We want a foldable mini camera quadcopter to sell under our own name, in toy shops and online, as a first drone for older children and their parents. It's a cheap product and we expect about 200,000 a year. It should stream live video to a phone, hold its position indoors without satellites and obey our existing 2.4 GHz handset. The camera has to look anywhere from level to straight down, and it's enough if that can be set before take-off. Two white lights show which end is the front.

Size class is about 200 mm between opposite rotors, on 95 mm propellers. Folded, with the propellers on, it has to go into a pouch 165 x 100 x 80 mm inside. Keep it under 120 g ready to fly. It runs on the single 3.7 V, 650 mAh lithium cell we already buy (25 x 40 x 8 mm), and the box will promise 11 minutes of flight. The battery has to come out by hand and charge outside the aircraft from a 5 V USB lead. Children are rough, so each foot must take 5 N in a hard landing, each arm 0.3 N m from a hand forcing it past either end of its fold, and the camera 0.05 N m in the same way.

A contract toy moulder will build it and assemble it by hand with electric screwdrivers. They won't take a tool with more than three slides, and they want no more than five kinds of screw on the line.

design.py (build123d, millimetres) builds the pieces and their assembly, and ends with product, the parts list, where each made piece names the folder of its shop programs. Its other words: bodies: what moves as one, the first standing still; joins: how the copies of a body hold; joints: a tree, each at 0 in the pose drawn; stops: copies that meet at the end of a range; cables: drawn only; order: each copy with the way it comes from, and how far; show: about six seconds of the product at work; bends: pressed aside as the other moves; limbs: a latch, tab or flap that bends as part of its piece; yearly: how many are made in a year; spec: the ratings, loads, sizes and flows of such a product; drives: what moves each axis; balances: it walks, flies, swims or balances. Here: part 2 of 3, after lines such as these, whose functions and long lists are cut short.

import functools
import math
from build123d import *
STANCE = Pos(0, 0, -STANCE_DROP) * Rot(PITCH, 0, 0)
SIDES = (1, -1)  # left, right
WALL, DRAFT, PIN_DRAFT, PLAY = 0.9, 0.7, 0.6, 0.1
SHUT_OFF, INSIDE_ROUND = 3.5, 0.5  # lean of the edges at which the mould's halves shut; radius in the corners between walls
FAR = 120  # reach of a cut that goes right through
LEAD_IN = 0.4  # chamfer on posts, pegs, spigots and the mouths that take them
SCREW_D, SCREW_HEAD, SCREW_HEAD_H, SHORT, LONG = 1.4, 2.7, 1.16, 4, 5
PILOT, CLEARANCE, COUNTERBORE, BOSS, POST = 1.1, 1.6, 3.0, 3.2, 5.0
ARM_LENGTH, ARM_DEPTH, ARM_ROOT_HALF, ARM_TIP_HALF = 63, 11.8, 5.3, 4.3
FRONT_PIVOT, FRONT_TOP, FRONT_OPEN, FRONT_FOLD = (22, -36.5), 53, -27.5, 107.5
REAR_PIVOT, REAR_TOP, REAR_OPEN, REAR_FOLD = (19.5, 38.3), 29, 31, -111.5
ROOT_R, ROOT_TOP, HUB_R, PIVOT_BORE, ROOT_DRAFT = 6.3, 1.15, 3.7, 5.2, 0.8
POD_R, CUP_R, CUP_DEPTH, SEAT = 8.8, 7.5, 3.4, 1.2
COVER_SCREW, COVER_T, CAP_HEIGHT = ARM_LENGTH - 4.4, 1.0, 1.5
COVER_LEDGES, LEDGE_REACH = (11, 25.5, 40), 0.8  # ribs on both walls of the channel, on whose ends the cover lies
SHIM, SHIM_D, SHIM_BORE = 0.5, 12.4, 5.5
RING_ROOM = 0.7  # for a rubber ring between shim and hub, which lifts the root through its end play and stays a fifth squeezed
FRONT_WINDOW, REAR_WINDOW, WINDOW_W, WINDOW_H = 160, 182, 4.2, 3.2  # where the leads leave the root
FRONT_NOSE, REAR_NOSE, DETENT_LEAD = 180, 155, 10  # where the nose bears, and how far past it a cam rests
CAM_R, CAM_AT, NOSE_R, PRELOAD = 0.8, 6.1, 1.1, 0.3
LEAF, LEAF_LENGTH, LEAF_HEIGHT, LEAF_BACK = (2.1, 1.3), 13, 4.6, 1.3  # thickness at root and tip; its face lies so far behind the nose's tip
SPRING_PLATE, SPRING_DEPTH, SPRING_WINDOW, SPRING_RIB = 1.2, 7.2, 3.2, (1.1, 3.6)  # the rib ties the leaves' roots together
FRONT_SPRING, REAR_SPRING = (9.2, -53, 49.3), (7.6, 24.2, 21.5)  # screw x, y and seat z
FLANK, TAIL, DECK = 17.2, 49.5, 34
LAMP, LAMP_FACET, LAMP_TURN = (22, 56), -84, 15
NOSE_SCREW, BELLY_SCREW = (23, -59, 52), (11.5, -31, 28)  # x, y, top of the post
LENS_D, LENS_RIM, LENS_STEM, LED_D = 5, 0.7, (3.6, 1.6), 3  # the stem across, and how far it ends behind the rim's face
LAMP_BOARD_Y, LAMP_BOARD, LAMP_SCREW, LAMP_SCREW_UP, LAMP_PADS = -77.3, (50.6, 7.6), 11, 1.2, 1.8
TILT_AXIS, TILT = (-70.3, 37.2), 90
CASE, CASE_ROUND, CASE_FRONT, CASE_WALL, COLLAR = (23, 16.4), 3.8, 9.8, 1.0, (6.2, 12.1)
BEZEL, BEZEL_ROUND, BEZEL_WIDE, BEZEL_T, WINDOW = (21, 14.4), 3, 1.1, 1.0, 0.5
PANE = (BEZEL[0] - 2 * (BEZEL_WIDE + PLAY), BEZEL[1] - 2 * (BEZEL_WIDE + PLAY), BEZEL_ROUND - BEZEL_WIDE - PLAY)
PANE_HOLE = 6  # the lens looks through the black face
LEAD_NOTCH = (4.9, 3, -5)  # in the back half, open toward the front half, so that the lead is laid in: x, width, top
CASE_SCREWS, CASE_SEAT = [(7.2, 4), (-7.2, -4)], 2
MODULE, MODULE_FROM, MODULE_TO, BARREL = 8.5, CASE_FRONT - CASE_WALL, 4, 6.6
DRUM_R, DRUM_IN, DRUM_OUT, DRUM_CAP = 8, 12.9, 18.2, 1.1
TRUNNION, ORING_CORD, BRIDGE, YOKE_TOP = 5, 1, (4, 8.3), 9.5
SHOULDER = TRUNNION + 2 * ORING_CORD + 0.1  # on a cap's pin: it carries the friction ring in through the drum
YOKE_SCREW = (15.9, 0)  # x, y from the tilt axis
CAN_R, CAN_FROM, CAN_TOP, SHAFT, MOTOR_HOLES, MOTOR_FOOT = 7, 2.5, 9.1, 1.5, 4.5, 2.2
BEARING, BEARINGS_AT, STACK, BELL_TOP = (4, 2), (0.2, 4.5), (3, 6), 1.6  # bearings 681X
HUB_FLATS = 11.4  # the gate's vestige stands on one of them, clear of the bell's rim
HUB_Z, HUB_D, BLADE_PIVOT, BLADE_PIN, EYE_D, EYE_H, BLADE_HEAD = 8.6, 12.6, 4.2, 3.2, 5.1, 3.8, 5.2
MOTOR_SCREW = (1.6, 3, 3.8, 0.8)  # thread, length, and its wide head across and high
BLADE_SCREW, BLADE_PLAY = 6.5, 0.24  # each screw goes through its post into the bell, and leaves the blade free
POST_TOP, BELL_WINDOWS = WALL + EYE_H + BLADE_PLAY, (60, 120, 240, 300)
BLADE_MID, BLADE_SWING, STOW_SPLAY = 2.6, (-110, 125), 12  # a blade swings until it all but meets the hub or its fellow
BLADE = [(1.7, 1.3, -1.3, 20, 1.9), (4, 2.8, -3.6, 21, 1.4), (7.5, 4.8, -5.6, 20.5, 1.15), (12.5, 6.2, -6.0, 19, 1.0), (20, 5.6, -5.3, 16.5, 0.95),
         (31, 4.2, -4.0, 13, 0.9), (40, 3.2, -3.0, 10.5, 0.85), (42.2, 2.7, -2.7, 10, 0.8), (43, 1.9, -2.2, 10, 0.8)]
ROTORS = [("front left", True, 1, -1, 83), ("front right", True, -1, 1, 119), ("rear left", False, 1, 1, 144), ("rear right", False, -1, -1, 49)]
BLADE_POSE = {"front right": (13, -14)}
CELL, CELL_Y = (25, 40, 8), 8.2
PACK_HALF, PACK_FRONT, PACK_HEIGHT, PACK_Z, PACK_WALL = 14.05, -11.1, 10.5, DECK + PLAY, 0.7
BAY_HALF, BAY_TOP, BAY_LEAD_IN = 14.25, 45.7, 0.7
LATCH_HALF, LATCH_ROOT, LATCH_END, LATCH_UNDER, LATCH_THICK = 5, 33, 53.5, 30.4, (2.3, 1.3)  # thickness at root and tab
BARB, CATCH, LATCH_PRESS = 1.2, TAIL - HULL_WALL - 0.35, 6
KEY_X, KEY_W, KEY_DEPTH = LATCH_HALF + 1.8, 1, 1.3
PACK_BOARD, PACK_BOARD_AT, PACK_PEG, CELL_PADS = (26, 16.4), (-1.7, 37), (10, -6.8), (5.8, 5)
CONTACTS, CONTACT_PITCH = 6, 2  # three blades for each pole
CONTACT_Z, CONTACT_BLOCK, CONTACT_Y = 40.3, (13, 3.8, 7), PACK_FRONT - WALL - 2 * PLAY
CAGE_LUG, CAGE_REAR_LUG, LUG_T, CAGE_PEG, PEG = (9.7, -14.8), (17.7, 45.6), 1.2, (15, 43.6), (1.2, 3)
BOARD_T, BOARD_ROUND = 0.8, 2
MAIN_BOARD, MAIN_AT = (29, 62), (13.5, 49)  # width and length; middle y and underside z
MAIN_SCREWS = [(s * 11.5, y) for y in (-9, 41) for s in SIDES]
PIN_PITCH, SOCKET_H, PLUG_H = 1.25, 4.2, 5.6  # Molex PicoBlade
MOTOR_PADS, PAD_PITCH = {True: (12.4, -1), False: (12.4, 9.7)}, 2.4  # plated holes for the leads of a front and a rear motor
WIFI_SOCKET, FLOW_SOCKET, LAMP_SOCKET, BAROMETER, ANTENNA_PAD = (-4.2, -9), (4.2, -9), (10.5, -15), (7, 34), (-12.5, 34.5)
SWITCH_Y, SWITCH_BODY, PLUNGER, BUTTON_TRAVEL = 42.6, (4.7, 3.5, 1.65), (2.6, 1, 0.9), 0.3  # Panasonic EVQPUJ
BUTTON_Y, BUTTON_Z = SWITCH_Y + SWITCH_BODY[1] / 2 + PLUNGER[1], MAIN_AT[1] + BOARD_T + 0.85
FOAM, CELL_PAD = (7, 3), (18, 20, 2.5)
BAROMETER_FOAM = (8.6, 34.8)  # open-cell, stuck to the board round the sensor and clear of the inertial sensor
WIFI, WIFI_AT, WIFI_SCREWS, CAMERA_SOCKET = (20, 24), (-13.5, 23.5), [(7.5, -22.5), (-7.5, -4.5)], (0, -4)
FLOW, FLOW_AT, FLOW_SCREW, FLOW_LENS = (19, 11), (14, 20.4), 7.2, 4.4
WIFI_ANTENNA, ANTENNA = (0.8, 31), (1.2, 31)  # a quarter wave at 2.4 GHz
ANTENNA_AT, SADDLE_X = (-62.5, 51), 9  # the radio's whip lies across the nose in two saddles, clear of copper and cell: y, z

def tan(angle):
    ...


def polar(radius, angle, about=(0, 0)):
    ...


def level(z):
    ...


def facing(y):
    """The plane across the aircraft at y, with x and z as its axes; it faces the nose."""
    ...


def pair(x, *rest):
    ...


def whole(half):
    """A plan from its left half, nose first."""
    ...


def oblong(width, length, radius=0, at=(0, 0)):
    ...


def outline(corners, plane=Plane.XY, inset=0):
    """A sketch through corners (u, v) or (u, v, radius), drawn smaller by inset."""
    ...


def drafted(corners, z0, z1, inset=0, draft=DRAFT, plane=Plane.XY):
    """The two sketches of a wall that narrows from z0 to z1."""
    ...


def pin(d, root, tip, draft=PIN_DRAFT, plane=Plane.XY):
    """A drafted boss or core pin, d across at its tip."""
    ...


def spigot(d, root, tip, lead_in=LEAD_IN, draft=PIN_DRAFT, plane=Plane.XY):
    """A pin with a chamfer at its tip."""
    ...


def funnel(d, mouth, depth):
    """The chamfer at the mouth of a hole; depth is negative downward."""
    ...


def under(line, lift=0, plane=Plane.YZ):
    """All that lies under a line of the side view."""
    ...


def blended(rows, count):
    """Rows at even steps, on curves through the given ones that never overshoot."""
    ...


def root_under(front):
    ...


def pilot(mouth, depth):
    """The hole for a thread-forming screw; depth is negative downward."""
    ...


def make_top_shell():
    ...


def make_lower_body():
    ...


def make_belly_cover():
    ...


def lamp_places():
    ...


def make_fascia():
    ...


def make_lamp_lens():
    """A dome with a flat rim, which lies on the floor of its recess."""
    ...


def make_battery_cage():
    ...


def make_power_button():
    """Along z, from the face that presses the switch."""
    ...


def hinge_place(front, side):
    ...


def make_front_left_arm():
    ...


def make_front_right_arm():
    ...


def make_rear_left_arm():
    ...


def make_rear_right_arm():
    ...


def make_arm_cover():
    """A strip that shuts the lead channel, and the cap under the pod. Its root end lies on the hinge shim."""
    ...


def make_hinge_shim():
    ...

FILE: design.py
def detent_spring(front):
    """Two tapered leaves on a plate, as moulded. Each nose rides on a root and drops behind a cam at both ends of the fold."""
    pivot, angle, (screw_x, screw_y, _) = (FRONT_PIVOT, FRONT_NOSE, FRONT_SPRING) if front else (REAR_PIVOT, REAR_NOSE, REAR_SPRING)
    spot = lambda along, across: polar(along, angle + 90, polar(ROOT_R - PRELOAD + across, angle, pivot))
    root_thick, tip_thick = LEAF
    heel = LEAF_LENGTH + SPRING_DEPTH - 1.8
    leaf = [spot(-NOSE_R, NOSE_R), spot(NOSE_R, NOSE_R), spot(3, LEAF_BACK), spot(heel, LEAF_BACK), spot(heel, LEAF_BACK + 1.2),
            spot(LEAF_LENGTH + 2, LEAF_BACK + root_thick), spot(LEAF_LENGTH - 1, LEAF_BACK + root_thick), spot(-NOSE_R, LEAF_BACK + tip_thick - 0.2)]
    edge = spot(LEAF_LENGTH, LEAF_BACK - 0.4)
    half = max(edge[0], screw_x + 2.2)
    with BuildPart() as spring:
        extrude(outline(whole([(half, edge[1] - SPRING_DEPTH, 1.5), (half, edge[1], 0.3)])), SPRING_PLATE)
        if front:
            extrude(outline(oblong(2 * screw_x - 5, SPRING_WINDOW, 1.5, (0, edge[1] - SPRING_DEPTH / 2 - 0.4))), SPRING_PLATE, mode=Mode.SUBTRACT)
        loft(drafted(oblong(2 * edge[0] - 2.4, SPRING_RIB[0], at=(0, edge[1] - SPRING_RIB[0] / 2)), SPRING_PLATE, SPRING_RIB[1]), ruled=True)
        for side in SIDES:
            loft(drafted([(side * x, y) for x, y in leaf], 0, LEAF_HEIGHT, 0, 0.55), ruled=True)
        with Locations(*pair(*spot(0, NOSE_R))):
            add(pin(2 * NOSE_R + 0.04, 0, LEAF_HEIGHT))
        with Locations(*pair(screw_x, screw_y)):
            Hole(CLEARANCE / 2)
    return spring.part


def make_front_detent_spring():
    return detent_spring(True)


def make_rear_detent_spring():
    return detent_spring(False)


# ---------------------------------------------------------------- propellers

def make_propeller_hub():
    with BuildPart() as hub:
        add(pin(HUB_D, 0, WALL, 2))
        loft(drafted(oblong(2 * HUB_D, HUB_FLATS), 0, WALL, 0, 2), ruled=True, mode=Mode.INTERSECT)
        with Locations(*pair(BLADE_PIVOT, 0)):
            add(pin(BLADE_PIN, WALL, POST_TOP))
            Hole((SCREW_D + PLAY) / 2)
        with Locations(*[polar(BLADE_PIVOT, angle) for angle in BELL_WINDOWS]):
            Hole(1.1)
        Hole((SHAFT + PLAY) / 2)  # centres it on the shaft
    return hub.part


def blade_line(row, share):
    """The point of the cambered middle line at that share of the chord, from the trailing edge."""
    x, lead, trail, angle, _ = row
    y = trail + (lead - trail) * share
    return Vector(x, y, BLADE_MID + y * tan(angle) + 0.04 * (lead - trail) * (4 * share * (1 - share) - 0.6))


def blade_section(row):
    edge = 0.72  # blunt edges, as thin as the melt will run
    faces = [[blade_line(row, share) + Vector(0, 0, way * thick / 2) for share, thick in ((0, edge), (0.55, row[4]), (1, edge))] for way in (1, -1)]
    return Face(Wire([Edge.make_spline(faces[0]), Edge.make_line(faces[0][2], faces[1][2]), Edge.make_spline(faces[1][::-1]), Edge.make_line(faces[1][0], faces[0][0])]))


@functools.cache
def make_blade_b():
    """Turns anticlockwise, seen from above."""
    with BuildPart() as blade:
        loft([blade_section(row) for row in blended(BLADE, 32)])
        add([pin(EYE_D, BLADE_MID, EYE_H, 1), pin(EYE_D - 0.02, BLADE_MID, 0, 1)])
        add([pin(BLADE_PIN + 0.2, 0, EYE_H), funnel(BLADE_PIN + 0.3, 0, 0.3)], mode=Mode.SUBTRACT)
    return blade.part


def make_blade_a():
    """Turns clockwise."""
    return mirror(make_blade_b(), Plane.XZ)


# ---------------------------------------------------------------- camera: the origin lies on the tilt axis

def trunnion_hole(d=TRUNNION):
    return pin(d + 0.2, -FAR, FAR, 0, Plane.YZ)


def lead_notch():
    x, wide, top = LEAD_NOTCH
    return Solid.make_loft([sketch.outer_wire() for sketch in drafted(oblong(wide, 6, 0.8, (x, top - 3)), 1, -9, -0.2, SHUT_OFF, Plane.XZ)], True)


def case_collars():
    """Half of the thrust collar on each side, on the front half."""
    profile = [(CASE[0] / 2 - 0.7, 0), (COLLAR[1], 0), (COLLAR[1], TRUNNION / 2 + 1.2), (COLLAR[1] - 0.1, COLLAR[0] - 0.3), (CASE[0] / 2 - 0.7, COLLAR[0])]
    return [Solid.revolve(outline([(side * x, z) for x, z in profile], Plane.XZ), 180, Axis.X) for side in SIDES]


def case_front_form(wall=0):
    sections = [(0, 0), (CASE_FRONT - 0.7 - wall * 0.6, 0.2), (CASE_FRONT - wall, 0.6)]
    return Solid.make_loft([outline(oblong(*CASE, CASE_ROUND), Plane.XZ.offset(y), wall + inset).outer_wire() for y, inset in sections], True)


def case_back_form(wall=0):
    half, high = CASE[0] / 2 - wall, CASE[1] / 2 - wall
    profile = [(half + 0.08, 0), (half - 0.1, high, CASE_ROUND - wall), (-half + 0.1, high, CASE_ROUND - wall), (-half - 0.08, 0)]
    return Solid.revolve(outline(profile, Plane.XZ), 180, Axis((0, 0, 0), (-1, 0, 0)))


def make_camera_front():
    with BuildPart() as case:
        add([case_front_form(), *case_collars()])
        add([case_front_form(CASE_WALL), trunnion_hole()], mode=Mode.SUBTRACT)
        loft(drafted(oblong(MODULE + 2.7, MODULE + 2.7, 1), MODULE_FROM + 0.2, MODULE_FROM - 2.5, 0, 1, Plane.XZ), ruled=True)  # the module's pocket
        loft(drafted(oblong(MODULE + 0.3, MODULE + 0.3), MODULE_FROM - 3, MODULE_FROM, 0, 1, Plane.XZ), ruled=True, mode=Mode.SUBTRACT)
        add(pin(BARREL + 0.2, 0, CASE_FRONT + 1, 0, Plane.XZ), mode=Mode.SUBTRACT)
        with Locations(*[(x, 0, z) for x, z in CASE_SCREWS]):
            add(pin(BOSS - 0.2, MODULE_FROM + 0.2, 0, plane=Plane.XZ))
            add(pin(PILOT, 0, 5, 0, Plane.XZ), mode=Mode.SUBTRACT)
    return case.part


def case_lug():
    """Meets the yoke's bridge when the camera looks straight down."""
    return Solid.extrude(outline([(6.4, -BRIDGE[0]), (9.5, -BRIDGE[0]), (9.3, -BRIDGE[0] - 1.3), (5.4, -BRIDGE[0] - 1.4)], Plane.YZ.offset(-2.5)), (5, 0, 0))


def make_camera_back():
    with BuildPart() as inside:
        with Locations(*[(x, 0, z) for x, z in CASE_SCREWS]):
            add([pin(POST, -9, CASE_WALL - CASE_SEAT, plane=Plane.XZ), pin(BOSS + 0.4, -CASE_SEAT, 0, plane=Plane.XZ)])
        add(pin(5.4, -9, MODULE_TO - FOAM[1] * 0.75, plane=Plane.XZ))  # presses the foam on the module
        add(pin(3.4, 3, -6.6, plane=Plane.XZ), mode=Mode.SUBTRACT)
        extrude(outline(oblong(5.8, 5.8), facing(-3)), 1, mode=Mode.SUBTRACT)
        add(Solid.make_box(30, 12, 20, Plane((-15, 0.5, -10))).cut(case_back_form(WALL / 2)), mode=Mode.SUBTRACT)
    with BuildPart() as case:
        add([case_back_form(), case_lug(), *[collar.mirror(Plane.XZ) for collar in case_collars()]])
        add([case_back_form(CASE_WALL), trunnion_hole(), lead_notch()], mode=Mode.SUBTRACT)
        add(inside.part)
        with Locations(*[(x, 0, z) for x, z in CASE_SCREWS]):
            add([pin(COUNTERBORE, -10, -CASE_SEAT, plane=Plane.XZ), pin(CLEARANCE, -CASE_SEAT, 1, 0, Plane.XZ)], mode=Mode.SUBTRACT)
    return case.part


def make_bezel():
    with BuildPart() as bezel:
        loft(drafted(oblong(*BEZEL, BEZEL_ROUND), 0, BEZEL_T, 0, 3), ruled=True)
        extrude(outline(oblong(*BEZEL, BEZEL_ROUND), inset=BEZEL_WIDE), BEZEL_T, mode=Mode.SUBTRACT)
        fillet(bezel.edges().group_by(Axis.Z)[-1], 0.3)
    return bezel.part


def make_camera_window():
    with BuildPart() as window:
        extrude(outline(oblong(*PANE)), WINDOW)
        Hole(PANE_HOLE / 2)
    return window.part


def drum_room(side, start=DRUM_IN + 1.2, end=DRUM_OUT + 1, inset=0):
    """The hollow of a drum; its flat top keys the cap."""
    with BuildPart() as room:
        add(pin(2 * (DRUM_R - 1.1 - inset), side * start, side * end, 0, Plane.YZ) if inset else pin(2 * (DRUM_R - 1.15), side * end, side * start, plane=Plane.YZ))
        split(bisect_by=Plane((side * DRUM_OUT, 0, DRUM_R - 2.2 - inset), z_dir=(0 if inset else -side * tan(PIN_DRAFT), 0, 1)), keep=Keep.BOTTOM)
    return room.part


def yoke_gap():
    """The room between the drums."""
    profile = [(DRUM_IN + 0.2, -20), (DRUM_IN - 0.08, BRIDGE[1]), (-DRUM_IN + 0.08, BRIDGE[1]), (-DRUM_IN - 0.2, -20)]
    return Solid.extrude(outline(profile, facing(-20)), (0, 40, 0))


def make_camera_yoke():
    with BuildPart() as yoke:
        for side in SIDES:
            with BuildSketch(Plane.XY):
                add(outline([(side * (DRUM_IN - 0.3), 0), (side * DRUM_OUT, 0), (side * DRUM_OUT, DRUM_R), (side * (DRUM_IN + 0.7), DRUM_R), (side * (DRUM_IN - 0.3), DRUM_R - 1)]))
            revolve(axis=Axis.X)
            extrude(outline([(-4.5, 3), (4.5, 3), (4.3, YOKE_TOP), (-4.3, YOKE_TOP)], Plane.YZ.offset(side * (DRUM_IN - 0.3))), side * (DRUM_OUT - DRUM_IN + 0.3), dir=(1, 0, 0))
        extrude(outline(oblong(2 * DRUM_IN, 2 * BRIDGE[0]), level(BRIDGE[1])), YOKE_TOP - BRIDGE[1])
        add([yoke_gap(), drum_room(1), drum_room(-1), trunnion_hole(SHOULDER)], mode=Mode.SUBTRACT)
        with Locations(*pair(*YOKE_SCREW)):
            add(pilot(YOKE_TOP, -5), mode=Mode.SUBTRACT)
    return yoke.part


def make_drum_cap():
    """The left one. Its pin carries the camera, and the pin's shoulder presses the friction ring on the camera's collar."""
    tip = CASE[0] / 2 - 1.6
    with BuildPart() as cap:
        add(pin(2 * DRUM_R - 0.3, DRUM_OUT, DRUM_OUT + DRUM_CAP, 3, Plane.YZ))
        fillet(cap.edges().group_by(Axis.X)[-1], 0.8)
        add(drum_room(1, DRUM_OUT - 1.4, DRUM_OUT, 0.03))  # spigot
        chamfer(cap.edges().group_by(Axis.X)[0], 0.3)
        add(drum_room(1, DRUM_OUT - 2, DRUM_OUT, 1.2), mode=Mode.SUBTRACT)
        add([pin(SHOULDER, DRUM_OUT, DRUM_IN, plane=Plane.YZ), spigot(TRUNNION, DRUM_IN, tip, plane=Plane.YZ)])
        add(pin(TRUNNION - 2.2, tip, DRUM_OUT, plane=Plane.YZ), mode=Mode.SUBTRACT)
    return cap.part


# ---------------------------------------------------------------- battery module

PACK_PLAN = whole([(PACK_HALF, PACK_FRONT, 1.3), (PACK_HALF, TAIL + 0.3, 1.3)])
PACK_RIM, PACK_FLOOR, PACK_TOP = PACK_Z + PACK_HEIGHT, PACK_Z + PACK_WALL, PACK_BOARD_AT[1] + BOARD_T


def pack_notch():
    """For the contacts, from the board's level up through the rim."""
    half = CONTACT_BLOCK[0] / 2 + 0.15
    profile = whole([(half, PACK_TOP - PLAY), (half + 0.6, PACK_RIM + 2)])
    return Solid.extrude(outline(profile, facing(PACK_FRONT + 2)), (0, -4, 0))


def nose_chamfer(z, way):
    """What is taken off the pack's front edge at that height: its upper edge (way 1) or its lower one."""
    profile = [(PACK_FRONT - 1, z - way * (BAY_LEAD_IN + 0.9)), (PACK_FRONT + BAY_LEAD_IN + 0.9, z + way), (PACK_FRONT - 1, z + way)]
    return Solid.extrude(outline(profile, Plane.YZ.offset(-FAR)), (2 * FAR, 0, 0))


def latch_room():
    """The room over and beside the latch, between the keels; it widens toward the tail."""
    half = KEY_X - KEY_W / 2
    stations = [outline(oblong(2 * half, 8, 0.3, (0, PACK_Z - 4)), facing(y), inset) for y, inset in ((LATCH_ROOT, 0.25), (LATCH_END + 1, 0.02))]
    return Solid.make_loft([sketch.outer_wire() for sketch in stations], True)


def make_battery_case():
    rear, heel = TAIL + 0.2, LATCH_ROOT - 2.4
    with BuildPart() as keels:
        for x, in pair(KEY_X):
            loft(drafted(oblong(KEY_W + 0.1, rear - PACK_FRONT - 0.8, at=(x, (rear + PACK_FRONT + 0.8) / 2 - PLAY)), PACK_Z + 0.3, LATCH_UNDER, 0, 0.55), ruled=True)
        loft(drafted(oblong(2 * KEY_X, rear - PLAY - heel, at=(0, (rear - PLAY + heel) / 2)), PACK_Z + 0.3, LATCH_UNDER, 0, 0.55), ruled=True)  # the latch's root
        line = [(PACK_FRONT, PACK_Z - KEY_DEPTH + 1.2), (PACK_FRONT + 1.2, PACK_Z - KEY_DEPTH), (heel - 12, PACK_Z - KEY_DEPTH), (heel - 1, LATCH_UNDER), (FAR, LATCH_UNDER)]
        add([under(line), latch_room()], mode=Mode.SUBTRACT)
    with BuildPart() as latch:
        root, tab = (LATCH_UNDER + thick for thick in LATCH_THICK)
        profile = [(LATCH_ROOT - 1, LATCH_UNDER), (CATCH - 3.4, LATCH_UNDER), (CATCH - 0.6, LATCH_UNDER - BARB), (CATCH, LATCH_UNDER - BARB), (CATCH, LATCH_UNDER),
                   (LATCH_END - 1.6, LATCH_UNDER), (LATCH_END - 1.2, LATCH_UNDER - 0.6, 0.3), (LATCH_END, LATCH_UNDER - 0.6, 0.3), (LATCH_END, tab, 0.4),
                   (LATCH_ROOT + 0.6, root), (LATCH_ROOT - 1, root + 1.2)]
        extrude(outline(profile, Plane.YZ), LATCH_HALF, both=True)
        extrude(outline(whole([(LATCH_HALF, LATCH_ROOT - 2), (LATCH_HALF - 0.3, LATCH_END + 1)]), level(DECK)), -8, mode=Mode.INTERSECT)
    with BuildPart() as case:
        loft(drafted(PACK_PLAN, PACK_RIM, PACK_Z, 0, 0.55), ruled=True)
        for side in SIDES:  # lips for a fingernail
            profile = [(TAIL, PACK_RIM), (LATCH_END, PACK_RIM), (LATCH_END - 0.1, PACK_RIM - 2.5), (LATCH_END - 1, PACK_RIM - 2.5), (LATCH_END - 1.1, PACK_RIM - 1), (TAIL, PACK_RIM - 1)]
            extrude(outline(profile, Plane.YZ.offset(side * 9.8)), 2.6, both=True)
        loft(drafted(PACK_PLAN, PACK_RIM, PACK_FLOOR, PACK_WALL, 0.55), ruled=True, mode=Mode.SUBTRACT)
        add([pack_notch(), nose_chamfer(PACK_Z, -1)], mode=Mode.SUBTRACT)
        add([keels.part, latch.part])
        loft(drafted(oblong(6, 1, at=(0, CELL_Y - 0.7)), PACK_FLOOR, PACK_Z + 4), ruled=True)  # keeps the cell back
        with Locations(*pair(*PACK_PEG)):
            add([pin(BOSS, PACK_FLOOR, PACK_BOARD_AT[1]), spigot(1.4, PACK_BOARD_AT[1], PACK_BOARD_AT[1] + 2.6, 0.3)])
    return case.part


def make_battery_lid():
    top = PACK_RIM + PACK_WALL
    with BuildPart() as lid:
        loft(drafted(PACK_PLAN, PACK_RIM, top, 0, 2), ruled=True)
        add(nose_chamfer(top + 0.1, 1), mode=Mode.SUBTRACT)
        for x, in pair(PACK_HALF - 1.5 * PACK_WALL - PLAY):  # tongues inside the case
            loft([outline(oblong(PACK_WALL, 8, at=(x, 40)), level(PACK_RIM - down), inset) for down, inset in ((0, 0), (0.5, 0), (1, 0.2))], ruled=True)
        with Locations(*pair(*PACK_PEG)):  # sleeves that hold the board down on its pegs
            add(pin(BOSS + 0.2, PACK_RIM, PACK_TOP))
            add([pin(1.5, PACK_BOARD_AT[1], PACK_RIM - 0.2), funnel(1.6, PACK_TOP, LEAD_IN)], mode=Mode.SUBTRACT)
    return lid.part


def make_cell_pad():
    with BuildPart() as pad:
        extrude(outline(oblong(*CELL_PAD[:2], 1)), CELL_PAD[2])
    return pad.part


def make_foam_block():
    with BuildPart() as block:
        extrude(outline(oblong(FOAM[0], FOAM[0], 1)), FOAM[1])
    return block.part


# ---------------------------------------------------------------- circuit boards

def bare_board(size, holes, radius=BOARD_ROUND):
    with BuildPart() as board:
        extrude(outline(oblong(*size, radius)), BOARD_T)
        with Locations(*holes):
            Hole(CLEARANCE / 2)
    return board.part


MAIN_HOLES = [(x, y - MAIN_AT[0]) for x, y in MAIN_SCREWS]
LAMP_HOLES = pair(LAMP_SCREW, LAMP_SCREW_UP)
PACK_HOLES = pair(PACK_PEG[0], PACK_PEG[1] - PACK_BOARD_AT[0])


def make_main_board():
    return bare_board(MAIN_BOARD, MAIN_HOLES)


def make_lamp_board():
    return bare_board(LAMP_BOARD, LAMP_HOLES)


def make_battery_board():
    return bare_board(PACK_BOARD, PACK_HOLES)


# ---------------------------------------------------------------- bought parts

def block(width, length, z0, z1, at=(0, 0)):
    return Solid.make_box(width, length, z1 - z0, Plane((at[0] - width / 2, at[1] - length / 2, z0)))


def screw(d, length, head, high, point=(0.3, 1.12)):
    """A cross-head screw: the head bears on z = 0."""
    with BuildPart() as body:
        with BuildSketch(Plane.XZ):
            Polygon((0, -length), (point[0] / 2, -length), (d / 2, point[1] - length), (d / 2, 0), (head / 2, 0), (head / 2, high * 0.55), (head * 0.35, high), (0, high), align=None)
        revolve(axis=Axis.Z)
        add([block(1.5, 0.4, high - 0.5, high), block(0.4, 1.5, high - 0.5, high)], mode=Mode.SUBTRACT)
    return body.part


def make_short_screw():
    return screw(SCREW_D, SHORT, SCREW_HEAD, SCREW_HEAD_H)


def make_long_screw():
    return screw(SCREW_D, LONG, SCREW_HEAD, SCREW_HEAD_H)


def make_blade_screw():
    return screw(SCREW_D, BLADE_SCREW, BLADE_HEAD, 0.8, (1.1, 0.15))


def make_motor_screw():
    return screw(*MOTOR_SCREW, (1.2, 0.19))


def make_motor_stator():
    """Foot, bearing tube and nine wound teeth; z = 0 is the seat."""
    with BuildPart() as stator:
        add([pin(12.4, 0, MOTOR_FOOT, 0), pin(BEARING[0] + 1.2, 0, BEARINGS_AT[1] + BEARING[1], 0)])
        with PolarLocations(0, 9, 20):
            add([block(3.1, 0.9, *STACK, (4, 0)), block(0.5, 2.6, *STACK, (5.25, 0)), block(1.7, 2.1, STACK[0] - 0.6, STACK[1] + 0.6, (4, 0))])
        add([pin(BEARING[0] - 0.8, 0, 8, 0), pin(BEARING[0], 0, BEARINGS_AT[0] + BEARING[1], 0), pin(BEARING[0], BEARINGS_AT[1], 8, 0)], mode=Mode.SUBTRACT)
        with Locations((0, MOTOR_HOLES), (0, -MOTOR_HOLES)):
            add(pin(1.6, 0, MOTOR_FOOT, 0), mode=Mode.SUBTRACT)
    return stator.part


def make_motor_bearing():
    with BuildPart() as bearing:
        with BuildSketch():
            Circle(BEARING[0] / 2)
            Circle(SHAFT / 2 + 0.01, mode=Mode.SUBTRACT)
        extrude(amount=BEARING[1])
    return bearing.part


def make_motor_bell():
    """The silver can with its twelve magnets, spoked top, shaft and clip."""
    top = BEARINGS_AT[1] + BEARING[1]
    with BuildPart() as bell:
        with BuildSketch(Plane.XZ):
            Polygon((0, -0.8), (SHAFT / 2, -0.8), (SHAFT / 2, -0.2), (1.2, -0.2), (1.2, 0.1), (SHAFT / 2, 0.1), (SHAFT / 2, top + 0.05), (1.2, top + 0.05), (1.2, HUB_Z - BELL_TOP),
                    (CAN_R - 0.45, HUB_Z - BELL_TOP), (CAN_R - 0.45, CAN_FROM), (CAN_R, CAN_FROM), (CAN_R, CAN_TOP - 0.4), (CAN_R - 0.4, CAN_TOP), (HUB_D / 2 + 0.15, CAN_TOP),
                    (HUB_D / 2 + 0.15, HUB_Z), (SHAFT / 2, HUB_Z), (SHAFT / 2, HUB_Z + 3.6), (0.5, HUB_Z + 3.9), (0, HUB_Z + 3.9), align=None)
        revolve(axis=Axis.Z)
        with PolarLocations(0, 12):
            add(block(0.75, 2.4, STACK[0] - 0.2, STACK[1] + 0.2, (CAN_R - 0.75, 0)))
        with Locations(*[polar(BLADE_PIVOT, angle) for angle in BELL_WINDOWS]):
            add(pin(2.2, top + 0.3, CAN_TOP, 0), mode=Mode.SUBTRACT)
        with Locations(*pair(BLADE_PIVOT, 0)):
            add(pin(SCREW_D, top + 0.3, CAN_TOP, 0), mode=Mode.SUBTRACT)
    return bell.part


def make_o_ring():
    with BuildPart() as ring:
        Torus((TRUNNION + ORING_CORD) / 2, ORING_CORD / 2)
    return ring.part


def make_camera_module():
    """Sensor board and lens holder; it looks along z."""
    with BuildPart() as module:
        add(block(MODULE, MODULE, MODULE_TO, MODULE_FROM))
        add(pin(BARREL - 1.6, MODULE_FROM - 2, MODULE_FROM, 0), mode=Mode.SUBTRACT)
    return module.part


def make_camera_lens():
    rim, face = PANE_HOLE / 2 - PLAY, CASE_FRONT + WINDOW + 0.2
    with BuildPart() as lens:
        with BuildSketch(Plane.XZ):
            Polygon((0, MODULE_FROM - 2), (BARREL / 2 - 0.8, MODULE_FROM - 2), (BARREL / 2 - 0.8, MODULE_FROM), (BARREL / 2, MODULE_FROM), (BARREL / 2, CASE_FRONT - 0.05),
                    (rim, CASE_FRONT - 0.05), (rim, face), (rim - 0.6, face), (1.5, face - 0.7), (0.9, face - 0.35), (0, face - 0.25), align=None)
        revolve(axis=Axis.Z)
    return lens.part


def make_led():
    """A 3 mm lamp with its leads cropped."""
    with BuildPart() as led:
        add([pin(3.8, 0, 1, 0), pin(LED_D, 1, 5.16, 0)])
        fillet(led.edges().group_by(Axis.Z)[-1], 1.4)
    return led.part


def socket(poles):
    """Molex PicoBlade upright header, keyed by a slot in one wall."""
    long = PIN_PITCH * (poles - 1) + 3
    with BuildPart() as header:
        add(block(long, 3.2, 0, SOCKET_H))
        add([block(long - 1, 2.2, 1, SOCKET_H), block(1.2, 1, 2, SOCKET_H, (0, 1.4))], mode=Mode.SUBTRACT)
    return header.part


def plug(poles):
    long = PIN_PITCH * (poles - 1) + 3
    with BuildPart() as housing:
        add([block(long - 0.98, 2.22, 1, PLUG_H), block(1, 0.6, 2.2, PLUG_H, (0, 1.3)), block(long, 2.22, SOCKET_H + 0.6, PLUG_H)])
    return housing.part


def make_battery_contacts():
    """Blades on a tall body that hangs from the main board; z = 0 on the blades."""
    with BuildPart() as contacts:
        add(block(*CONTACT_BLOCK[:2], -2.5, MAIN_AT[1] - CONTACT_Z, (0, -CONTACT_BLOCK[1] / 2)))
        with GridLocations(CONTACT_PITCH, 0, CONTACTS, 1):
            add(block(0.5, 5.4, -1.3, 1.3, (0, 2.7)))
    return contacts.part


def make_battery_socket():
    with BuildPart() as body:
        add(block(CONTACT_BLOCK[0], CONTACT_BLOCK[2], -2.5, 2.5, (0, CONTACT_BLOCK[2] / 2)))
        with GridLocations(CONTACT_PITCH, 0, CONTACTS, 1):
            add(block(0.56, 5, -1.6, 1.6, (0, 2.5)), mode=Mode.SUBTRACT)
    return body.part


def make_cell():
    with BuildPart() as cell:
        extrude(outline(oblong(CELL[0], CELL[2], 1.5, (0, CELL[2] / 2)), facing(CELL[1])), CELL[1])
    return cell.part


def plunger_form(play=0, stroke=0):
    """The plunger with the plate that keeps it in the switch, or with play and stroke the room for it."""
    face, (wide, out, high) = SWITCH_BODY[1] / 2, PLUNGER
    low, top = 0.85 - high / 2 - play, 0.85 + high / 2 + play
    return [block(wide + 0.8 + 2 * play, 0.6 + stroke, low, top, (0, face - 0.7 - stroke / 2)), block(wide + 2 * play, out + 0.5, low, top, (0, face + out / 2 - 0.25))]


def make_switch_body():
    """Side-push tact switch; its plunger faces +y."""
    with BuildPart() as body:
        add(block(*SWITCH_BODY[:2], 0, SWITCH_BODY[2]))
        add(plunger_form(0.05, BUTTON_TRAVEL), mode=Mode.SUBTRACT)
    return body.part


def make_switch_plunger():
    with BuildPart() as plunger:
        add(plunger_form())
    return plunger.part


def make_barometer():
    with BuildPart() as sensor:
        add(block(2, 2.5, 0, 0.95))
    return sensor.part


def make_antenna():
    """The bared end of a coaxial lead, in its sleeve."""
    with BuildPart() as whip:
        Cylinder(ANTENNA[0] / 2, ANTENNA[1], rotation=(0, 90, 0))
    return whip.part


def wifi_antenna():
    """Stands in its pad and runs toward -y."""
    d, long = WIFI_ANTENNA
    with BuildPart() as wire:
        with BuildLine(Plane.YZ):
            FilletPolyline((0, 0), (0, 3), (3 - long, 3), radius=1.5)
        with BuildSketch():
            Circle(d / 2)
        sweep()
    return wire.part

def make_wifi_module():
    with BuildPart() as module:
        add(bare_board(WIFI, [(x, y - WIFI_AT[0]) for x, y in WIFI_SCREWS], 1))
        add(block(12, 11, BOARD_T, 2.6, (1, -0.5)))  # shield can
        with Locations((0, CAMERA_SOCKET[1] - WIFI_AT[0], BOARD_T)):
            add(socket(4))
        with Locations(Pos(8, 10, BOARD_T) * Rot(0, 0, 186)):
            add(wifi_antenna())
    return module.part


def make_flow_module():
    with BuildPart() as module:
        add(bare_board(FLOW, pair(FLOW_SCREW, 0), 1))
        add([block(6.5, 6.5, -3, 0), pin(FLOW_LENS, -3, -4.7, 0)])
    return module.part


# ---------------------------------------------------------------- where the pieces lie

DOWN = Rot(180, 0, 0)  # a screw's head
FORE, AFT = Rot(90, 0, 0), Rot(-90, 0, 0)  # z toward the nose, z toward the tail
CORNERS = [(front, side) for _, front, side, _, _ in ROTORS]
CAMERA = STANCE * Pos(0, *TILT_AXIS)
MAIN_TOP = MAIN_AT[1] + BOARD_T
LAMP_BOARD_PLACE = STANCE * Pos(0, LAMP_BOARD_Y + BOARD_T, LAMP[1]) * FORE


def at(x, y, z):
    return STANCE * Pos(x, y, z)


def arm_place(front, side):
    return STANCE * hinge_place(front, side)


def motor_place(front, side):
    return arm_place(front, side) * Pos(ARM_LENGTH, 0, -CUP_DEPTH)


def rotor_place(rotor):
    _, front, side, _, angle = rotor
    return at(*(hinge_place(front, side) * Pos(ARM_LENGTH, 0, -CUP_DEPTH)).position) * Rot(0, 0, angle)


def blade_places(rotor):
    return [rotor_place(rotor) * Rot(0, 0, turn) * Pos(BLADE_PIVOT, 0, HUB_Z + WALL + BLADE_PLAY / 2) * Rot(0, 0, swing)
            for turn, swing in zip((0, 180), BLADE_POSE.get(rotor[0], (0, 0)))]


MODULE_PLUGS = [at(*WIFI_SOCKET, MAIN_TOP), at(*FLOW_SOCKET, MAIN_TOP)]
LAMP_PLUG, CAMERA_PLUG = at(*LAMP_SOCKET, MAIN_TOP), at(*CAMERA_SOCKET, WIFI_AT[1] + BOARD_T)
SCREWS = {  # what each holds: its places
    "front pivot": [at(x, y, FRONT_TOP + PLAY - WALL) * DOWN for x, y in pair(*FRONT_PIVOT)],
    "nose": [at(x, y, z - WALL) * DOWN for x, y, z in pair(*NOSE_SCREW)],
    "rear pivot": [at(x, y, REAR_TOP + PLAY - WALL) * DOWN for x, y in pair(*REAR_PIVOT)],
    "belly": [at(x, y, z - WALL) * DOWN for x, y, z in pair(*BELLY_SCREW)],
    "yoke": [CAMERA * Pos(x, y, YOKE_TOP + 1.6) for x, y in pair(*YOKE_SCREW)],
    "camera": [CAMERA * Pos(x, CASE_SEAT, z) * AFT for x, z in CASE_SCREWS],
    "cover": [arm_place(*corner) * Pos(COVER_SCREW, 0, -ARM_DEPTH) * DOWN for corner in CORNERS],
    "front spring": [at(x, y, z + SPRING_PLATE) for x, y, z in pair(*FRONT_SPRING)],
    "rear spring": [at(x, y, z + SPRING_PLATE) for x, y, z in pair(*REAR_SPRING)],
    "cage": [at(x, y, DECK + LUG_T) for x, y in (*pair(*CAGE_LUG), *pair(*CAGE_REAR_LUG))],
    "main board": [at(x, y, MAIN_TOP) for x, y in MAIN_SCREWS],
    "lamp board": [LAMP_BOARD_PLACE * Pos(x, y) * DOWN for x, y in LAMP_HOLES],
    "wifi": [at(x, y, WIFI_AT[1] + BOARD_T) for x, y in WIFI_SCREWS],
    "flow": [at(x, y, z + BOARD_T) for x, y, z in pair(FLOW_SCREW, *FLOW_AT)],
}
LONG_SCREWS = ["front pivot", "nose", "rear pivot", "belly", "yoke", "camera"]
SHORT_SCREWS = [job for job in SCREWS if job not in LONG_SCREWS]

if __name__ == "__main__":
    stator, bell, bearing, hub, shim = make_motor_stator(), make_motor_bell(), make_motor_bearing(), make_propeller_hub(), make_hinge_shim()
    blade_a, blade_b, cover = make_blade_a(), make_blade_b(), make_arm_cover()
    short_screw, long_screw, blade_screw, motor_screw = make_short_screw(), make_long_screw(), make_blade_screw(), make_motor_screw()
    lens, led, cap, o_ring, foam = make_lamp_lens(), make_led(), make_drum_cap(), make_o_ring(), make_foam_block()
    module_socket, module_plug = socket(4), plug(4)
    assembly = Compound(children=[
        STANCE * make_lower_body(),  # Lower body-1
        STANCE * make_top_shell(),  # Top shell-1
        STANCE * make_belly_cover(),  # Belly cover-1
        STANCE * make_fascia(),  # Nose fascia-1
        *[STANCE * place * lens for place in lamp_places()],  # Lamp lens
        LAMP_BOARD_PLACE * make_lamp_board(),  # Lamp board-1
        *[LAMP_BOARD_PLACE * Pos(x, 0, BOARD_T) * led for x, in pair(LAMP[0])],  # Nose LED
        arm_place(True, 1) * make_front_left_arm(),  # Front left arm-1
        arm_place(True, -1) * make_front_right_arm(),  # Front right arm-1
        arm_place(False, 1) * make_rear_left_arm(),  # Rear left arm-1
        arm_place(False, -1) * make_rear_right_arm(),  # Rear right arm-1
        *[arm_place(*corner) * cover for corner in CORNERS],  # Arm cover
        *[arm_place(front, side) * Pos(0, 0, -ARM_DEPTH - PLAY - SHIM) * shim for front, side in CORNERS],  # Hinge shim
        at(0, 0, FRONT_SPRING[2]) * make_front_detent_spring(),  # Front detent spring-1
        at(0, 0, REAR_SPRING[2]) * make_rear_detent_spring(),  # Rear detent spring-1
        *[motor_place(*corner) * stator for corner in CORNERS],  # Motor stator
        *[motor_place(*corner) * Pos(0, 0, z) * bearing for corner in CORNERS for z in BEARINGS_AT],  # Motor bearing
        *[rotor_place(rotor) * bell for rotor in ROTORS],  # Motor bell
        *[motor_place(*corner) * Pos(0, side * MOTOR_HOLES, -SEAT) * DOWN * motor_screw for corner in CORNERS for side in SIDES],  # Motor screw
        *[rotor_place(rotor) * Pos(0, 0, HUB_Z) * hub for rotor in ROTORS],  # Propeller hub
        *[place * blade_a for rotor in ROTORS if rotor[3] < 0 for place in blade_places(rotor)],  # Blade A
        *[place * blade_b for rotor in ROTORS if rotor[3] > 0 for place in blade_places(rotor)],  # Blade B
        *[place * Pos(0, 0, EYE_H + BLADE_PLAY / 2) * blade_screw for rotor in ROTORS for place in blade_places(rotor)],  # Blade screw
        CAMERA * make_camera_yoke(),  # Camera yoke-1
        *[CAMERA * Rot(0, 0, turn) * cap for turn in (0, 180)],  # Drum cap
        *[CAMERA * Pos(x * (COLLAR[1] + DRUM_IN) / 2, 0, 0) * Rot(0, 90, 0) * o_ring for x in SIDES],  # Friction ring
        *[arm_place(front, side) * Pos(0, 0, -ARM_DEPTH - PLAY + RING_ROOM / 2) * o_ring for front, side in CORNERS],  # Friction ring
        CAMERA * make_camera_front(),  # Camera front-1
        CAMERA * make_camera_back(),  # Camera back-1
        CAMERA * Pos(0, -CASE_FRONT, 0) * FORE * make_bezel(),  # Bezel-1
        CAMERA * Pos(0, -CASE_FRONT, 0) * FORE * make_camera_window(),  # Camera window-1
        CAMERA * FORE * make_camera_module(),  # Camera module-1
        CAMERA * FORE * make_camera_lens(),  # Camera lens-1
        CAMERA * Pos(0, -MODULE_TO, 0) * AFT * foam,  # Foam block-1
        at(*BAROMETER_FOAM, MAIN_TOP) * foam,  # Foam block-2
        STANCE * make_battery_cage(),  # Battery cage-1
        at(0, *MAIN_AT) * make_main_board(),  # Main board-1
        at(*BAROMETER, MAIN_TOP) * make_barometer(),  # Barometer-1
        at(0, *ANTENNA_AT) * make_antenna(),  # Antenna-1
        at(0, SWITCH_Y, MAIN_TOP) * make_switch_body(),  # Switch body-1
        at(0, SWITCH_Y, MAIN_TOP) * make_switch_plunger(),  # Switch plunger-1
        at(0, BUTTON_Y, BUTTON_Z) * AFT * make_power_button(),  # Power button-1
        at(0, CONTACT_Y, CONTACT_Z) * make_battery_contacts(),  # Battery contacts-1
        *[place * module_socket for place in MODULE_PLUGS],  # Module socket
        *[place * module_plug for place in (*MODULE_PLUGS, CAMERA_PLUG)],  # Module plug
        LAMP_PLUG * socket(2),  # Lamp socket-1
        LAMP_PLUG * plug(2),  # Lamp plug-1
        at(0, *WIFI_AT) * make_wifi_module(),  # WiFi module-1
        at(0, *FLOW_AT) * make_flow_module(),  # Flow module-1
        STANCE * make_battery_case(),  # Battery case-1
        STANCE * make_battery_lid(),  # Battery lid-1
        at(0, CELL_Y, PACK_FLOOR) * make_cell(),  # Cell-1
        at(0, CELL_Y + CELL[1] / 2, PACK_FLOOR + CELL[2]) * make_cell_pad(),  # Cell pad-1
        at(0, *PACK_BOARD_AT) * make_battery_board(),  # Battery board-1
        at(0, PACK_FRONT + 0.2, CONTACT_Z) * make_battery_socket(),  # Battery socket-1
        *[place * long_screw for job in LONG_SCREWS for place in SCREWS[job]],  # Long screw
        *[place * short_screw for job in SHORT_SCREWS for place in SCREWS[job]],  # Short screw
    ])


# ---------------------------------------------------------------- the product

def point(place, *offset):
    return [round(v, 2) for v in (place * Pos(*offset or (0, 0, 0))).position]


def way(place, *direction):
    return [round(v, 5) for v in (place * Pos(*direction)).position - place.position]


def copies(name, *numbers):
    return [f"{name}-{n}" for n in numbers]


def screws(job):
    name, jobs = ("Long screw", LONG_SCREWS) if job in LONG_SCREWS else ("Short screw", SHORT_SCREWS)
    first = 1 + sum(len(SCREWS[j]) for j in jobs[:jobs.index(job)])
    return copies(name, *range(first, first + len(SCREWS[job])))


def made(name, material="ABS", finish="#2b2b2d plastic", **more):
    return {name: {"folder": name.lower().replace(" ", "_"), "material": material, "finish": finish, **more}}


def bought(name, unit, material, finish, grams, **more):
    return {name: {"bought": unit, "material": material, "finish": finish, "grams": grams, **more}}


MOTOR = "brushless outrunner motor 1103, 8000 rpm/V, 0.38 ohm, 3.7 V, 2 A steady and 4 A peak, with leads"
SWITCH, CAMERA_UNIT, BLADE_FINISH = "side-push tact switch EVQPUJ, 4.7 x 3.5, 1.6 N, 12 V 50 mA", "camera module 8.5 x 8.5 with lens and plugged ribbon lead, 3.3 V 0.2 W", "#3a3a3c plastic"
PIECES = {
    **made("Lower body"), **made("Top shell"), **made("Belly cover"), **made("Nose fascia"), **made("Battery cage"), **made("Power button"),
    **made("Front left arm"), **made("Front right arm"), **made("Rear left arm"), **made("Rear right arm"), **made("Arm cover"),
    **made("Camera yoke"), **made("Drum cap"), **made("Camera front"), **made("Camera back"), **made("Battery case", "PP"), **made("Battery lid", "PP"),
    **made("Bezel", finish="#c8cacd paint"), **made("Lamp lens", "PC", "clear"), **made("Camera window", "PC", "black plastic"),
    **made("Propeller hub", "PA6", "black plastic"), **made("Blade A", "PP", BLADE_FINISH), **made("Blade B", "PP", BLADE_FINISH),
    **made("Front detent spring", "acetal (POM)", "white plastic", flexible=True), **made("Rear detent spring", "acetal (POM)", "white plastic", flexible=True),
    **made("Hinge shim", "PET", "black plastic"), **made("Cell pad", "foam", "black foam"), **made("Foam block", "foam", "black foam"),
    **made("Main board", "FR4", "green plastic"), **made("Lamp board", "FR4", "green plastic"), **made("Battery board", "FR4", "green plastic"),
    **bought("Motor stator", MOTOR, "copper", "copper", 1.8, threads=[{"male": False, "d": 1.6, "pitch": 0.35, "from": [0, y, 0], "to": [0, y, MOTOR_FOOT]} for y in (MOTOR_HOLES, -MOTOR_HOLES)]),
    **bought("Motor bearing", MOTOR, "bearing steel 100Cr6", "steel", 0.1),
    **bought("Motor bell", MOTOR, "aluminium 6061-T6", "aluminium", 1.6,
             threads=[{"male": False, "d": SCREW_D, "pitch": 0.3, "from": [x, 0, HUB_Z], "to": [x, 0, HUB_Z - BELL_TOP]} for x, in pair(BLADE_PIVOT)]),
    **bought("Blade screw", "screw M1.4 x 6.5, wide flat cross head, with locking patch", "cold-heading steel C10C", "blackened steel", 0.19,
             threads=[{"male": True, "d": SCREW_D, "pitch": 0.3, "from": [0, 0, 0], "to": [0, 0, -BLADE_SCREW]}]),
    # A dry patch locks it, since liquid lockers craze ABS; at 0.025 N m its head presses the seat with 9 MPa.
    **bought("Motor screw", "screw M1.6 x 3, wide flat cross head, with nylon locking patch", "cold-heading steel C10C", "blackened steel", 0.1,
             threads=[{"male": True, "d": MOTOR_SCREW[0], "pitch": 0.35, "from": [0, 0, 0], "to": [0, 0, -MOTOR_SCREW[1]]}]),
    "Long screw": {"bought": "TAPPING 1.4x5"}, "Short screw": {"bought": "TAPPING 1.4x4"},
    "Friction ring": {"bought": "ORING 5x1"},
    **bought("Nose LED", "white LED 3 mm, 3 V 10 mA, leads cropped", "PC", "white plastic", 0.1),
    **bought("Camera module", CAMERA_UNIT, "PC", "black plastic", 0.5), **bought("Camera lens", CAMERA_UNIT, "glass", "#24466e plastic", 0.2),
    **bought("WiFi module", "Wi-Fi video module 2.4 GHz with wire antenna and its own regulator, 3.7 V 1 W", "FR4", "green plastic", 1.86),
    **bought("Flow module", "optical flow sensor module with lead and its own regulator, 3.7 V 0.1 W", "FR4", "green plastic", 0.6),
    **bought("Barometer", "pressure sensor BMP280, 3.3 V", "FR4", "steel", 0.01),
    **bought("Antenna", "whip antenna 2.4 GHz, 31 mm, on a coaxial lead", "copper", "grey plastic", 0.2),
    **bought("Switch body", SWITCH, "PA6", "steel", 0.08), **bought("Switch plunger", SWITCH, "PA6", "black plastic", 0.02),
    **bought("Battery contacts", "battery blade header 6-pole 2 mm, 6 A a blade", "PA6", "black plastic", 0.8),
    **bought("Battery socket", "battery blade socket 6-pole 2 mm, 6 A a blade", "PA6", "black plastic", 0.6),
    **bought("Cell", "lithium polymer pouch cell 802540, 3.7 V 650 mAh 30C", "aluminium 1050-H14", "aluminium", 15.5),
    **{name: entry for kind, poles in (("Module", 4), ("Lamp", 2)) for part, unit in (("socket", "53047"), ("plug", "51021"))
       for name, entry in bought(f"{kind} {part}", f"Molex PicoBlade {unit} {part}, {poles}-pole", "PA6", "white plastic", 0.06).items()},
}

X, Y, Z = (way(STANCE, *axis) for axis in ((1, 0, 0), (0, 1, 0), (0, 0, 1)))
LEFT, RIGHT, BEHIND, AHEAD, ABOVE, BELOW = (direction for axis in (X, Y, Z) for direction in (axis, [-v for v in axis]))


def put(what, source, travel):
    return {"put": [what] if isinstance(what, str) else what, "from": source, "travel": travel}


def group(name, first, *steps):
    return {"group": name, "steps": [{"put": [first]}, *steps]}


def cable(d, finish, corners):
    """A lead through corners (body, place, x, y, z), each rounded to a little over three diameters."""
    spots = [(place * Pos(*offset)).position for _, place, *offset in corners]
    runs = [(b - a).normalized() for a, b in zip(spots, spots[1:])]
    through = [(corners[0][0], spots[0], runs[0])]
    for (body, *_), spot, before, after in zip(corners[1:], spots[1:], runs, runs[1:]):
        reach = 3.3 * d * tan(before.get_angle(after) / 2)
        through += [(body, spot - before * reach, before), (body, spot + after * reach, after)] if reach > 0.2 else [(body, spot, (before + after).normalized())]
    through.append((corners[-1][0], spots[-1], runs[-1]))
    return {"d": d, "finish": finish, "through": [[body, [round(v, 2) for v in spot], [round(v, 3) for v in run]] for body, spot, run in through]}


def phase_lead(name, front, side, k):
    """From the stator along the arm, round the hub, out by the root's window in a slack loop, and over to its hole in the main board."""
    arm_body, place, rim = f"{name} arm", arm_place(front, side), -ARM_DEPTH
    window, z = FRONT_WINDOW if front else REAR_WINDOW, rim + 1.5 + 0.9 * k
    turns = [50 + (window - 55) * n / (3 if front else 4) for n in range(3 if front else 4)]
    in_arm = [(ARM_LENGTH - 6.2, 1.2 * k, -2.3), (ARM_LENGTH - 14, 1.2 * k, -2.3), (COVER_LEDGES[0] - 1, 2.4, z + 1.8),
              *[(*polar(4.7, angle), z + 1.6 * (1 - n / (len(turns) - 1))) for n, angle in enumerate(turns)], (*polar(4.9, window - 5), z), (*polar(7.8, window + 5), z)]
    low, pad_x, pad_y = root_under(front) + 1.5 + 0.9 * k, MOTOR_PADS[front][0], MOTOR_PADS[front][1] + PAD_PITCH * k
    if front:
        in_body = [(8 - k, -39.5, low), (6.5 - k, -37, 58), (7.6 - 0.9 * k, pad_y - 4, 60)]
    else:
        in_body = [(5 - k, 42.5 + k, low), (4 - k, 34, low), (12.4, 28, low), (12.4, 4, low + 8), (12.4, -23 + 0.9 * k, low + 8),
                   (12.4, -23 + 0.9 * k, 61.2 - 0.9 * k), (7.6 - 0.9 * k, pad_y - 5, 61)]
    in_body += [(pad_x, pad_y, 59), (pad_x, pad_y, MAIN_TOP)]
    return cable(0.75, ("red plastic", "black plastic", "yellow plastic")[k + 1],
                 [*[(arm_body, place, x, side * y, z) for x, y, z in in_arm], *[("frame", STANCE, side * x, y, z) for x, y, z in in_body]])


def fixed(*spots, body="frame"):
    return [(body, STANCE, *spot) for spot in spots]


BODIES = {"frame": ["Lower body-1"],
          "camera": ["Camera front-1", "Camera back-1", "Bezel-1", "Camera window-1", "Camera module-1", "Camera lens-1", "Foam block-1", *screws("camera")],
          "battery": ["Battery case-1", "Battery lid-1", "Cell-1", "Cell pad-1", "Battery board-1", "Battery socket-1"],
          "button": ["Power button-1", "Switch plunger-1"]}
JOINTS = [
    {"name": "camera tilt", "type": "hinge", "on": "frame", "moves": "camera", "at": point(CAMERA), "axis": X, "range": [0, TILT], "holds_by": ["Friction ring-1", "Camera front-1"]},
    {"name": "battery", "type": "slide", "on": "frame", "moves": "battery", "at": point(STANCE, 0, TAIL, CONTACT_Z), "axis": Y, "range": [0, 62], "comes_out": True, "after": {"latch": LATCH_PRESS}},
    {"name": "button", "type": "slide", "on": "frame", "moves": "button", "at": point(STANCE, 0, TAIL, BUTTON_Z), "axis": AHEAD, "range": [0, BUTTON_TRAVEL], "holds_by": ["Switch plunger-1", "Switch body-1"]},
]
JOINS = [
    *[[lens, "Nose fascia-1", "glue"] for lens in copies("Lamp lens", 1, 2)], *[[led, "Lamp board-1", "solder"] for led in copies("Nose LED", 1, 2)],
    *[[cap, "Camera yoke-1", "glue"] for cap in copies("Drum cap", 1, 2)], ["Bezel-1", "Camera front-1", "glue"], ["Camera window-1", "Camera front-1", "glue"],
    ["Foam block-1", "Camera module-1", "glue"], ["Foam block-2", "Main board-1", "glue"], ["Cell pad-1", "Cell-1", "glue"],
    ["Battery lid-1", "Battery case-1", "weld"],  # by ultrasound; the ridge that melts away is not drawn
    ["Battery socket-1", "Battery board-1", "solder"], ["Antenna-1", "Lower body-1", "glue"],
    *[[part, "Main board-1", "solder"] for part in (*copies("Module socket", 1, 2), "Lamp socket-1", "Battery contacts-1", "Switch body-1", "Barometer-1")],
    # The plugs are held by their friction locks, and are pulled by hand
    *[[f"{kind} plug-{n}", f"{kind} socket-{n}", "press"] for kind, count in (("Module", 2), ("Lamp", 1)) for n in range(1, count + 1)],
    ["Module plug-3", "WiFi module-1", "press"],
]
STOPS = [{"joint": "camera tilt", "at": 0, "between": ["Camera front-1", "Camera yoke-1"]}, {"joint": "camera tilt", "at": TILT, "between": ["Camera back-1", "Camera yoke-1"]},
         {"joint": "battery", "at": 0, "between": ["Battery case-1", "Battery cage-1"]}]
DRIVES, BENDS, ARM_GROUPS, BLADES, FOLDED, STOWED = [], [], [], {1: [], -1: []}, {}, {}
for n, rotor in enumerate(ROTORS, 1):
    name, front, side, turning, angle = rotor
    link, cover, spring = f"{name.capitalize()} arm-1", f"Arm cover-{n}", f"{'Front' if front else 'Rear'} detent spring-1"
    motor, pairs = [f"Motor stator-{n}", *copies("Motor bearing", 2 * n - 1, 2 * n)], (2 * n - 1, 2 * n)
    fold = FRONT_FOLD if front else REAR_FOLD
    BODIES[f"{name} arm"] = [link, cover, screws("cover")[n - 1], *motor, *copies("Motor screw", *pairs)]
    BODIES[f"{name} rotor"] = [f"Motor bell-{n}", f"Propeller hub-{n}", *copies("Blade screw", *pairs)]
    JOINTS.append({"name": f"{name} fold", "type": "hinge", "on": "frame", "moves": f"{name} arm", "at": point(arm_place(front, side), 0, 0, -4),
                   "axis": ABOVE if side * fold > 0 else BELOW, "range": [0, abs(fold)], "holds_by": [spring, link], "lifted": True})
    JOINTS.append({"name": f"{name} rotor", "type": "hinge", "on": f"{name} arm", "moves": f"{name} rotor", "at": point(rotor_place(rotor), 0, 0, 4), "axis": Z})
    # Stowed, the hub stands across the arm and both blades point back along it, turned a little outward.
    heading = (FRONT_OPEN if front else REAR_OPEN) * side + 90 - 90 * side
    turn = (heading + 90 + side * (STOW_SPLAY if front else -STOW_SPLAY) - angle + 180) % 360 - 180
    STOWED[name] = {f"{name} rotor": turn}
    for k, (place, swing) in enumerate(zip(blade_places(rotor), BLADE_POSE.get(name, (0, 0))), 1):
        BLADES[turning].append(f"Blade {'B' if turning > 0 else 'A'}-{len(BLADES[turning]) + 1}")
        BODIES[f"{name} blade {k}"] = BLADES[turning][-1:]
        JOINTS.append({"name": f"{name} blade {k}", "type": "hinge", "on": f"{name} rotor", "moves": f"{name} blade {k}", "at": point(place, 0, 0, EYE_H / 2), "axis": Z,
                       "range": sorted(turning * limit - swing for limit in BLADE_SWING), "holds_by": "load"})
        STOWED[name][f"{name} blade {k}"] = (90 if k == 1 else -90) - swing
    FOLDED[f"{name} fold"] = abs(fold)
    STOPS += [{"joint": f"{name} fold", "at": end, "between": [link, "Lower body-1"]} for end in (0, abs(fold))]
    BENDS.append([spring, link])
    DRIVES.append({"joint": f"{name} rotor", "by": [f"Motor stator-{n}", f"Motor bell-{n}"], "rated": 0.0024, "peak": 0.0036, "speed": 75000})
    ARM_GROUPS.append(group(f"{name} arm", link, put([*motor, f"Motor bell-{n}"], ABOVE, 10), put(copies("Motor screw", *pairs), BELOW, 12),
                            put(cover, BELOW, 35), put(screws("cover")[n - 1], BELOW, 8)))
for joint in JOINTS:
    if joint["name"] in FOLDED:
        joint["after"] = STOWED[joint["name"].removesuffix(" fold")]

# Leads go in with the unit that they hang on. The motors' leads have bare ends, which pass the slot under the cup and are soldered to the main board once it is screwed down.
# The camera's lead is laid in the notch of its case; its plug passes the window in the chin and is pushed home through the open deck, before the cage goes on.
ORDER = [
    group("camera", "Camera front-1", put(["Camera module-1", "Camera lens-1"], BEHIND, 12), put("Foam block-1", BEHIND, 8), put("Camera back-1", BEHIND, 6),
          put(screws("camera"), BEHIND, 12), put("Camera window-1", AHEAD, 3), put("Bezel-1", AHEAD, 3)),
    group("left cap", "Drum cap-1", put("Friction ring-1", RIGHT, 5)), group("right cap", "Drum cap-2", put("Friction ring-2", LEFT, 5)),
    group("gimbal", "Camera yoke-1", put("@camera", BELOW, 20), put("@left cap", LEFT, 12), put("@right cap", RIGHT, 12)),
    *ARM_GROUPS,
    group("lamps", "Lamp board-1", put(copies("Nose LED", 1, 2), AHEAD, 6)),
    group("nose", "Nose fascia-1", put(copies("Lamp lens", 1, 2), AHEAD, 8), put("@lamps", BEHIND, 8), put(screws("lamp board"), BEHIND, 8)),
    group("electronics", "Main board-1", put(["Barometer-1", *copies("Module socket", 1, 2), "Lamp socket-1"], ABOVE, 6),
          put(["Switch body-1", "Switch plunger-1"], ABOVE, 6), put("Battery contacts-1", BELOW, 6), put("Foam block-2", ABOVE, 6)),
    group("canopy", "Top shell-1", put("Power button-1", AHEAD, 6)),
    group("belly", "Belly cover-1", put("Flow module-1", ABOVE, 15), put(screws("flow"), ABOVE, 8), put("WiFi module-1", ABOVE, 15), put(screws("wifi"), ABOVE, 8),
          put(copies("Hinge shim", 3, 4), ABOVE, 15), put(copies("Friction ring", 5, 6), ABOVE, 15), put("@rear left arm", ABOVE, 15), put("@rear right arm", ABOVE, 15),
          put("Rear detent spring-1", ABOVE, 10), put(screws("rear spring"), ABOVE, 8)),
    group("pack board", "Battery board-1", put("Battery socket-1", ABOVE, 6)),
    group("battery", "Battery case-1", put("Cell-1", ABOVE, 12), put("Cell pad-1", ABOVE, 5), put("@pack board", ABOVE, 10), put("Battery lid-1", ABOVE, 10)),
    {"put": ["Lower body-1"]}, put("@gimbal", BELOW, 20), put(screws("yoke"), ABOVE, 10),
    put(copies("Hinge shim", 1, 2), ABOVE, 12), put(copies("Friction ring", 3, 4), ABOVE, 12), put("@front left arm", ABOVE, 16), put("@front right arm", ABOVE, 16),
    put("Front detent spring-1", ABOVE, 10), put(screws("front spring"), ABOVE, 8),
    put("Antenna-1", ABOVE, 8), put("@nose", ABOVE, 10), put("@belly", BELOW, 20), put(screws("belly"), BELOW, 14), put("Module plug-3", ABOVE, 12),
    put("Battery cage-1", ABOVE, 25), put(screws("cage"), ABOVE, 8), put("@electronics", ABOVE, 20), put(screws("main board"), ABOVE, 8),
    put([*copies("Module plug", 1, 2), "Lamp plug-1"], ABOVE, 6),
    put("@canopy", ABOVE, 35), put([*screws("front pivot"), *screws("nose"), *screws("rear pivot")], BELOW, 20),
    put(copies("Propeller hub", 1, 2, 3, 4), ABOVE, 8), put([*BLADES[1], *BLADES[-1]], ABOVE, 8), put(copies("Blade screw", *range(1, 9)), ABOVE, 8),
    put("@battery", BEHIND, 65),
]

# Supply: the cell, 3.7 V, 19 A at most, gives 4.3 A in hover and 13 A at full thrust (15 A when freshly charged). Its two tabs feed the battery board
#   (15 A fuse; protection that opens at about 30 A, never under 21), and from there the main board through the battery contacts, three blades or 18 A a pole.
# Charging: out of the aircraft, through the same blade socket, from the USB charging lead that is boxed with it: 1 A up to 4.2 V, 40 minutes.
# VBAT, 3.7 V: four motor controllers, each with a three-phase bridge for 5 A; three leads of 0.13 mm2 are soldered to each bridge and run to its motor.
#   A winding takes 1.7 A in hover, at 9400 rpm, and 3.1 A at 12,500 rpm. Full thrust is 2.1 times the weight at 4.2 V, 1.8 at 3.7 V and 1.6 at 3.5 V.
# VSW, 3.7 V, 0.5 A, switched by the power button's latch: lamp board (two leads), Wi-Fi module and flow module (a four-core lead each), and a step-down converter.
#   The Wi-Fi module's regulator also feeds the camera (ribbon of four cores).
# 3.1 V, 0.1 A: processor, radio (coaxial lead to its antenna), inertial sensor and barometer.
# Stop: the hand-held controller's stop button, through the processor, and the power button both pull the motor controllers' enable line low.
# The motors have no brakes or encoders.
PLUG_TOP = MAIN_TOP + PLUG_H
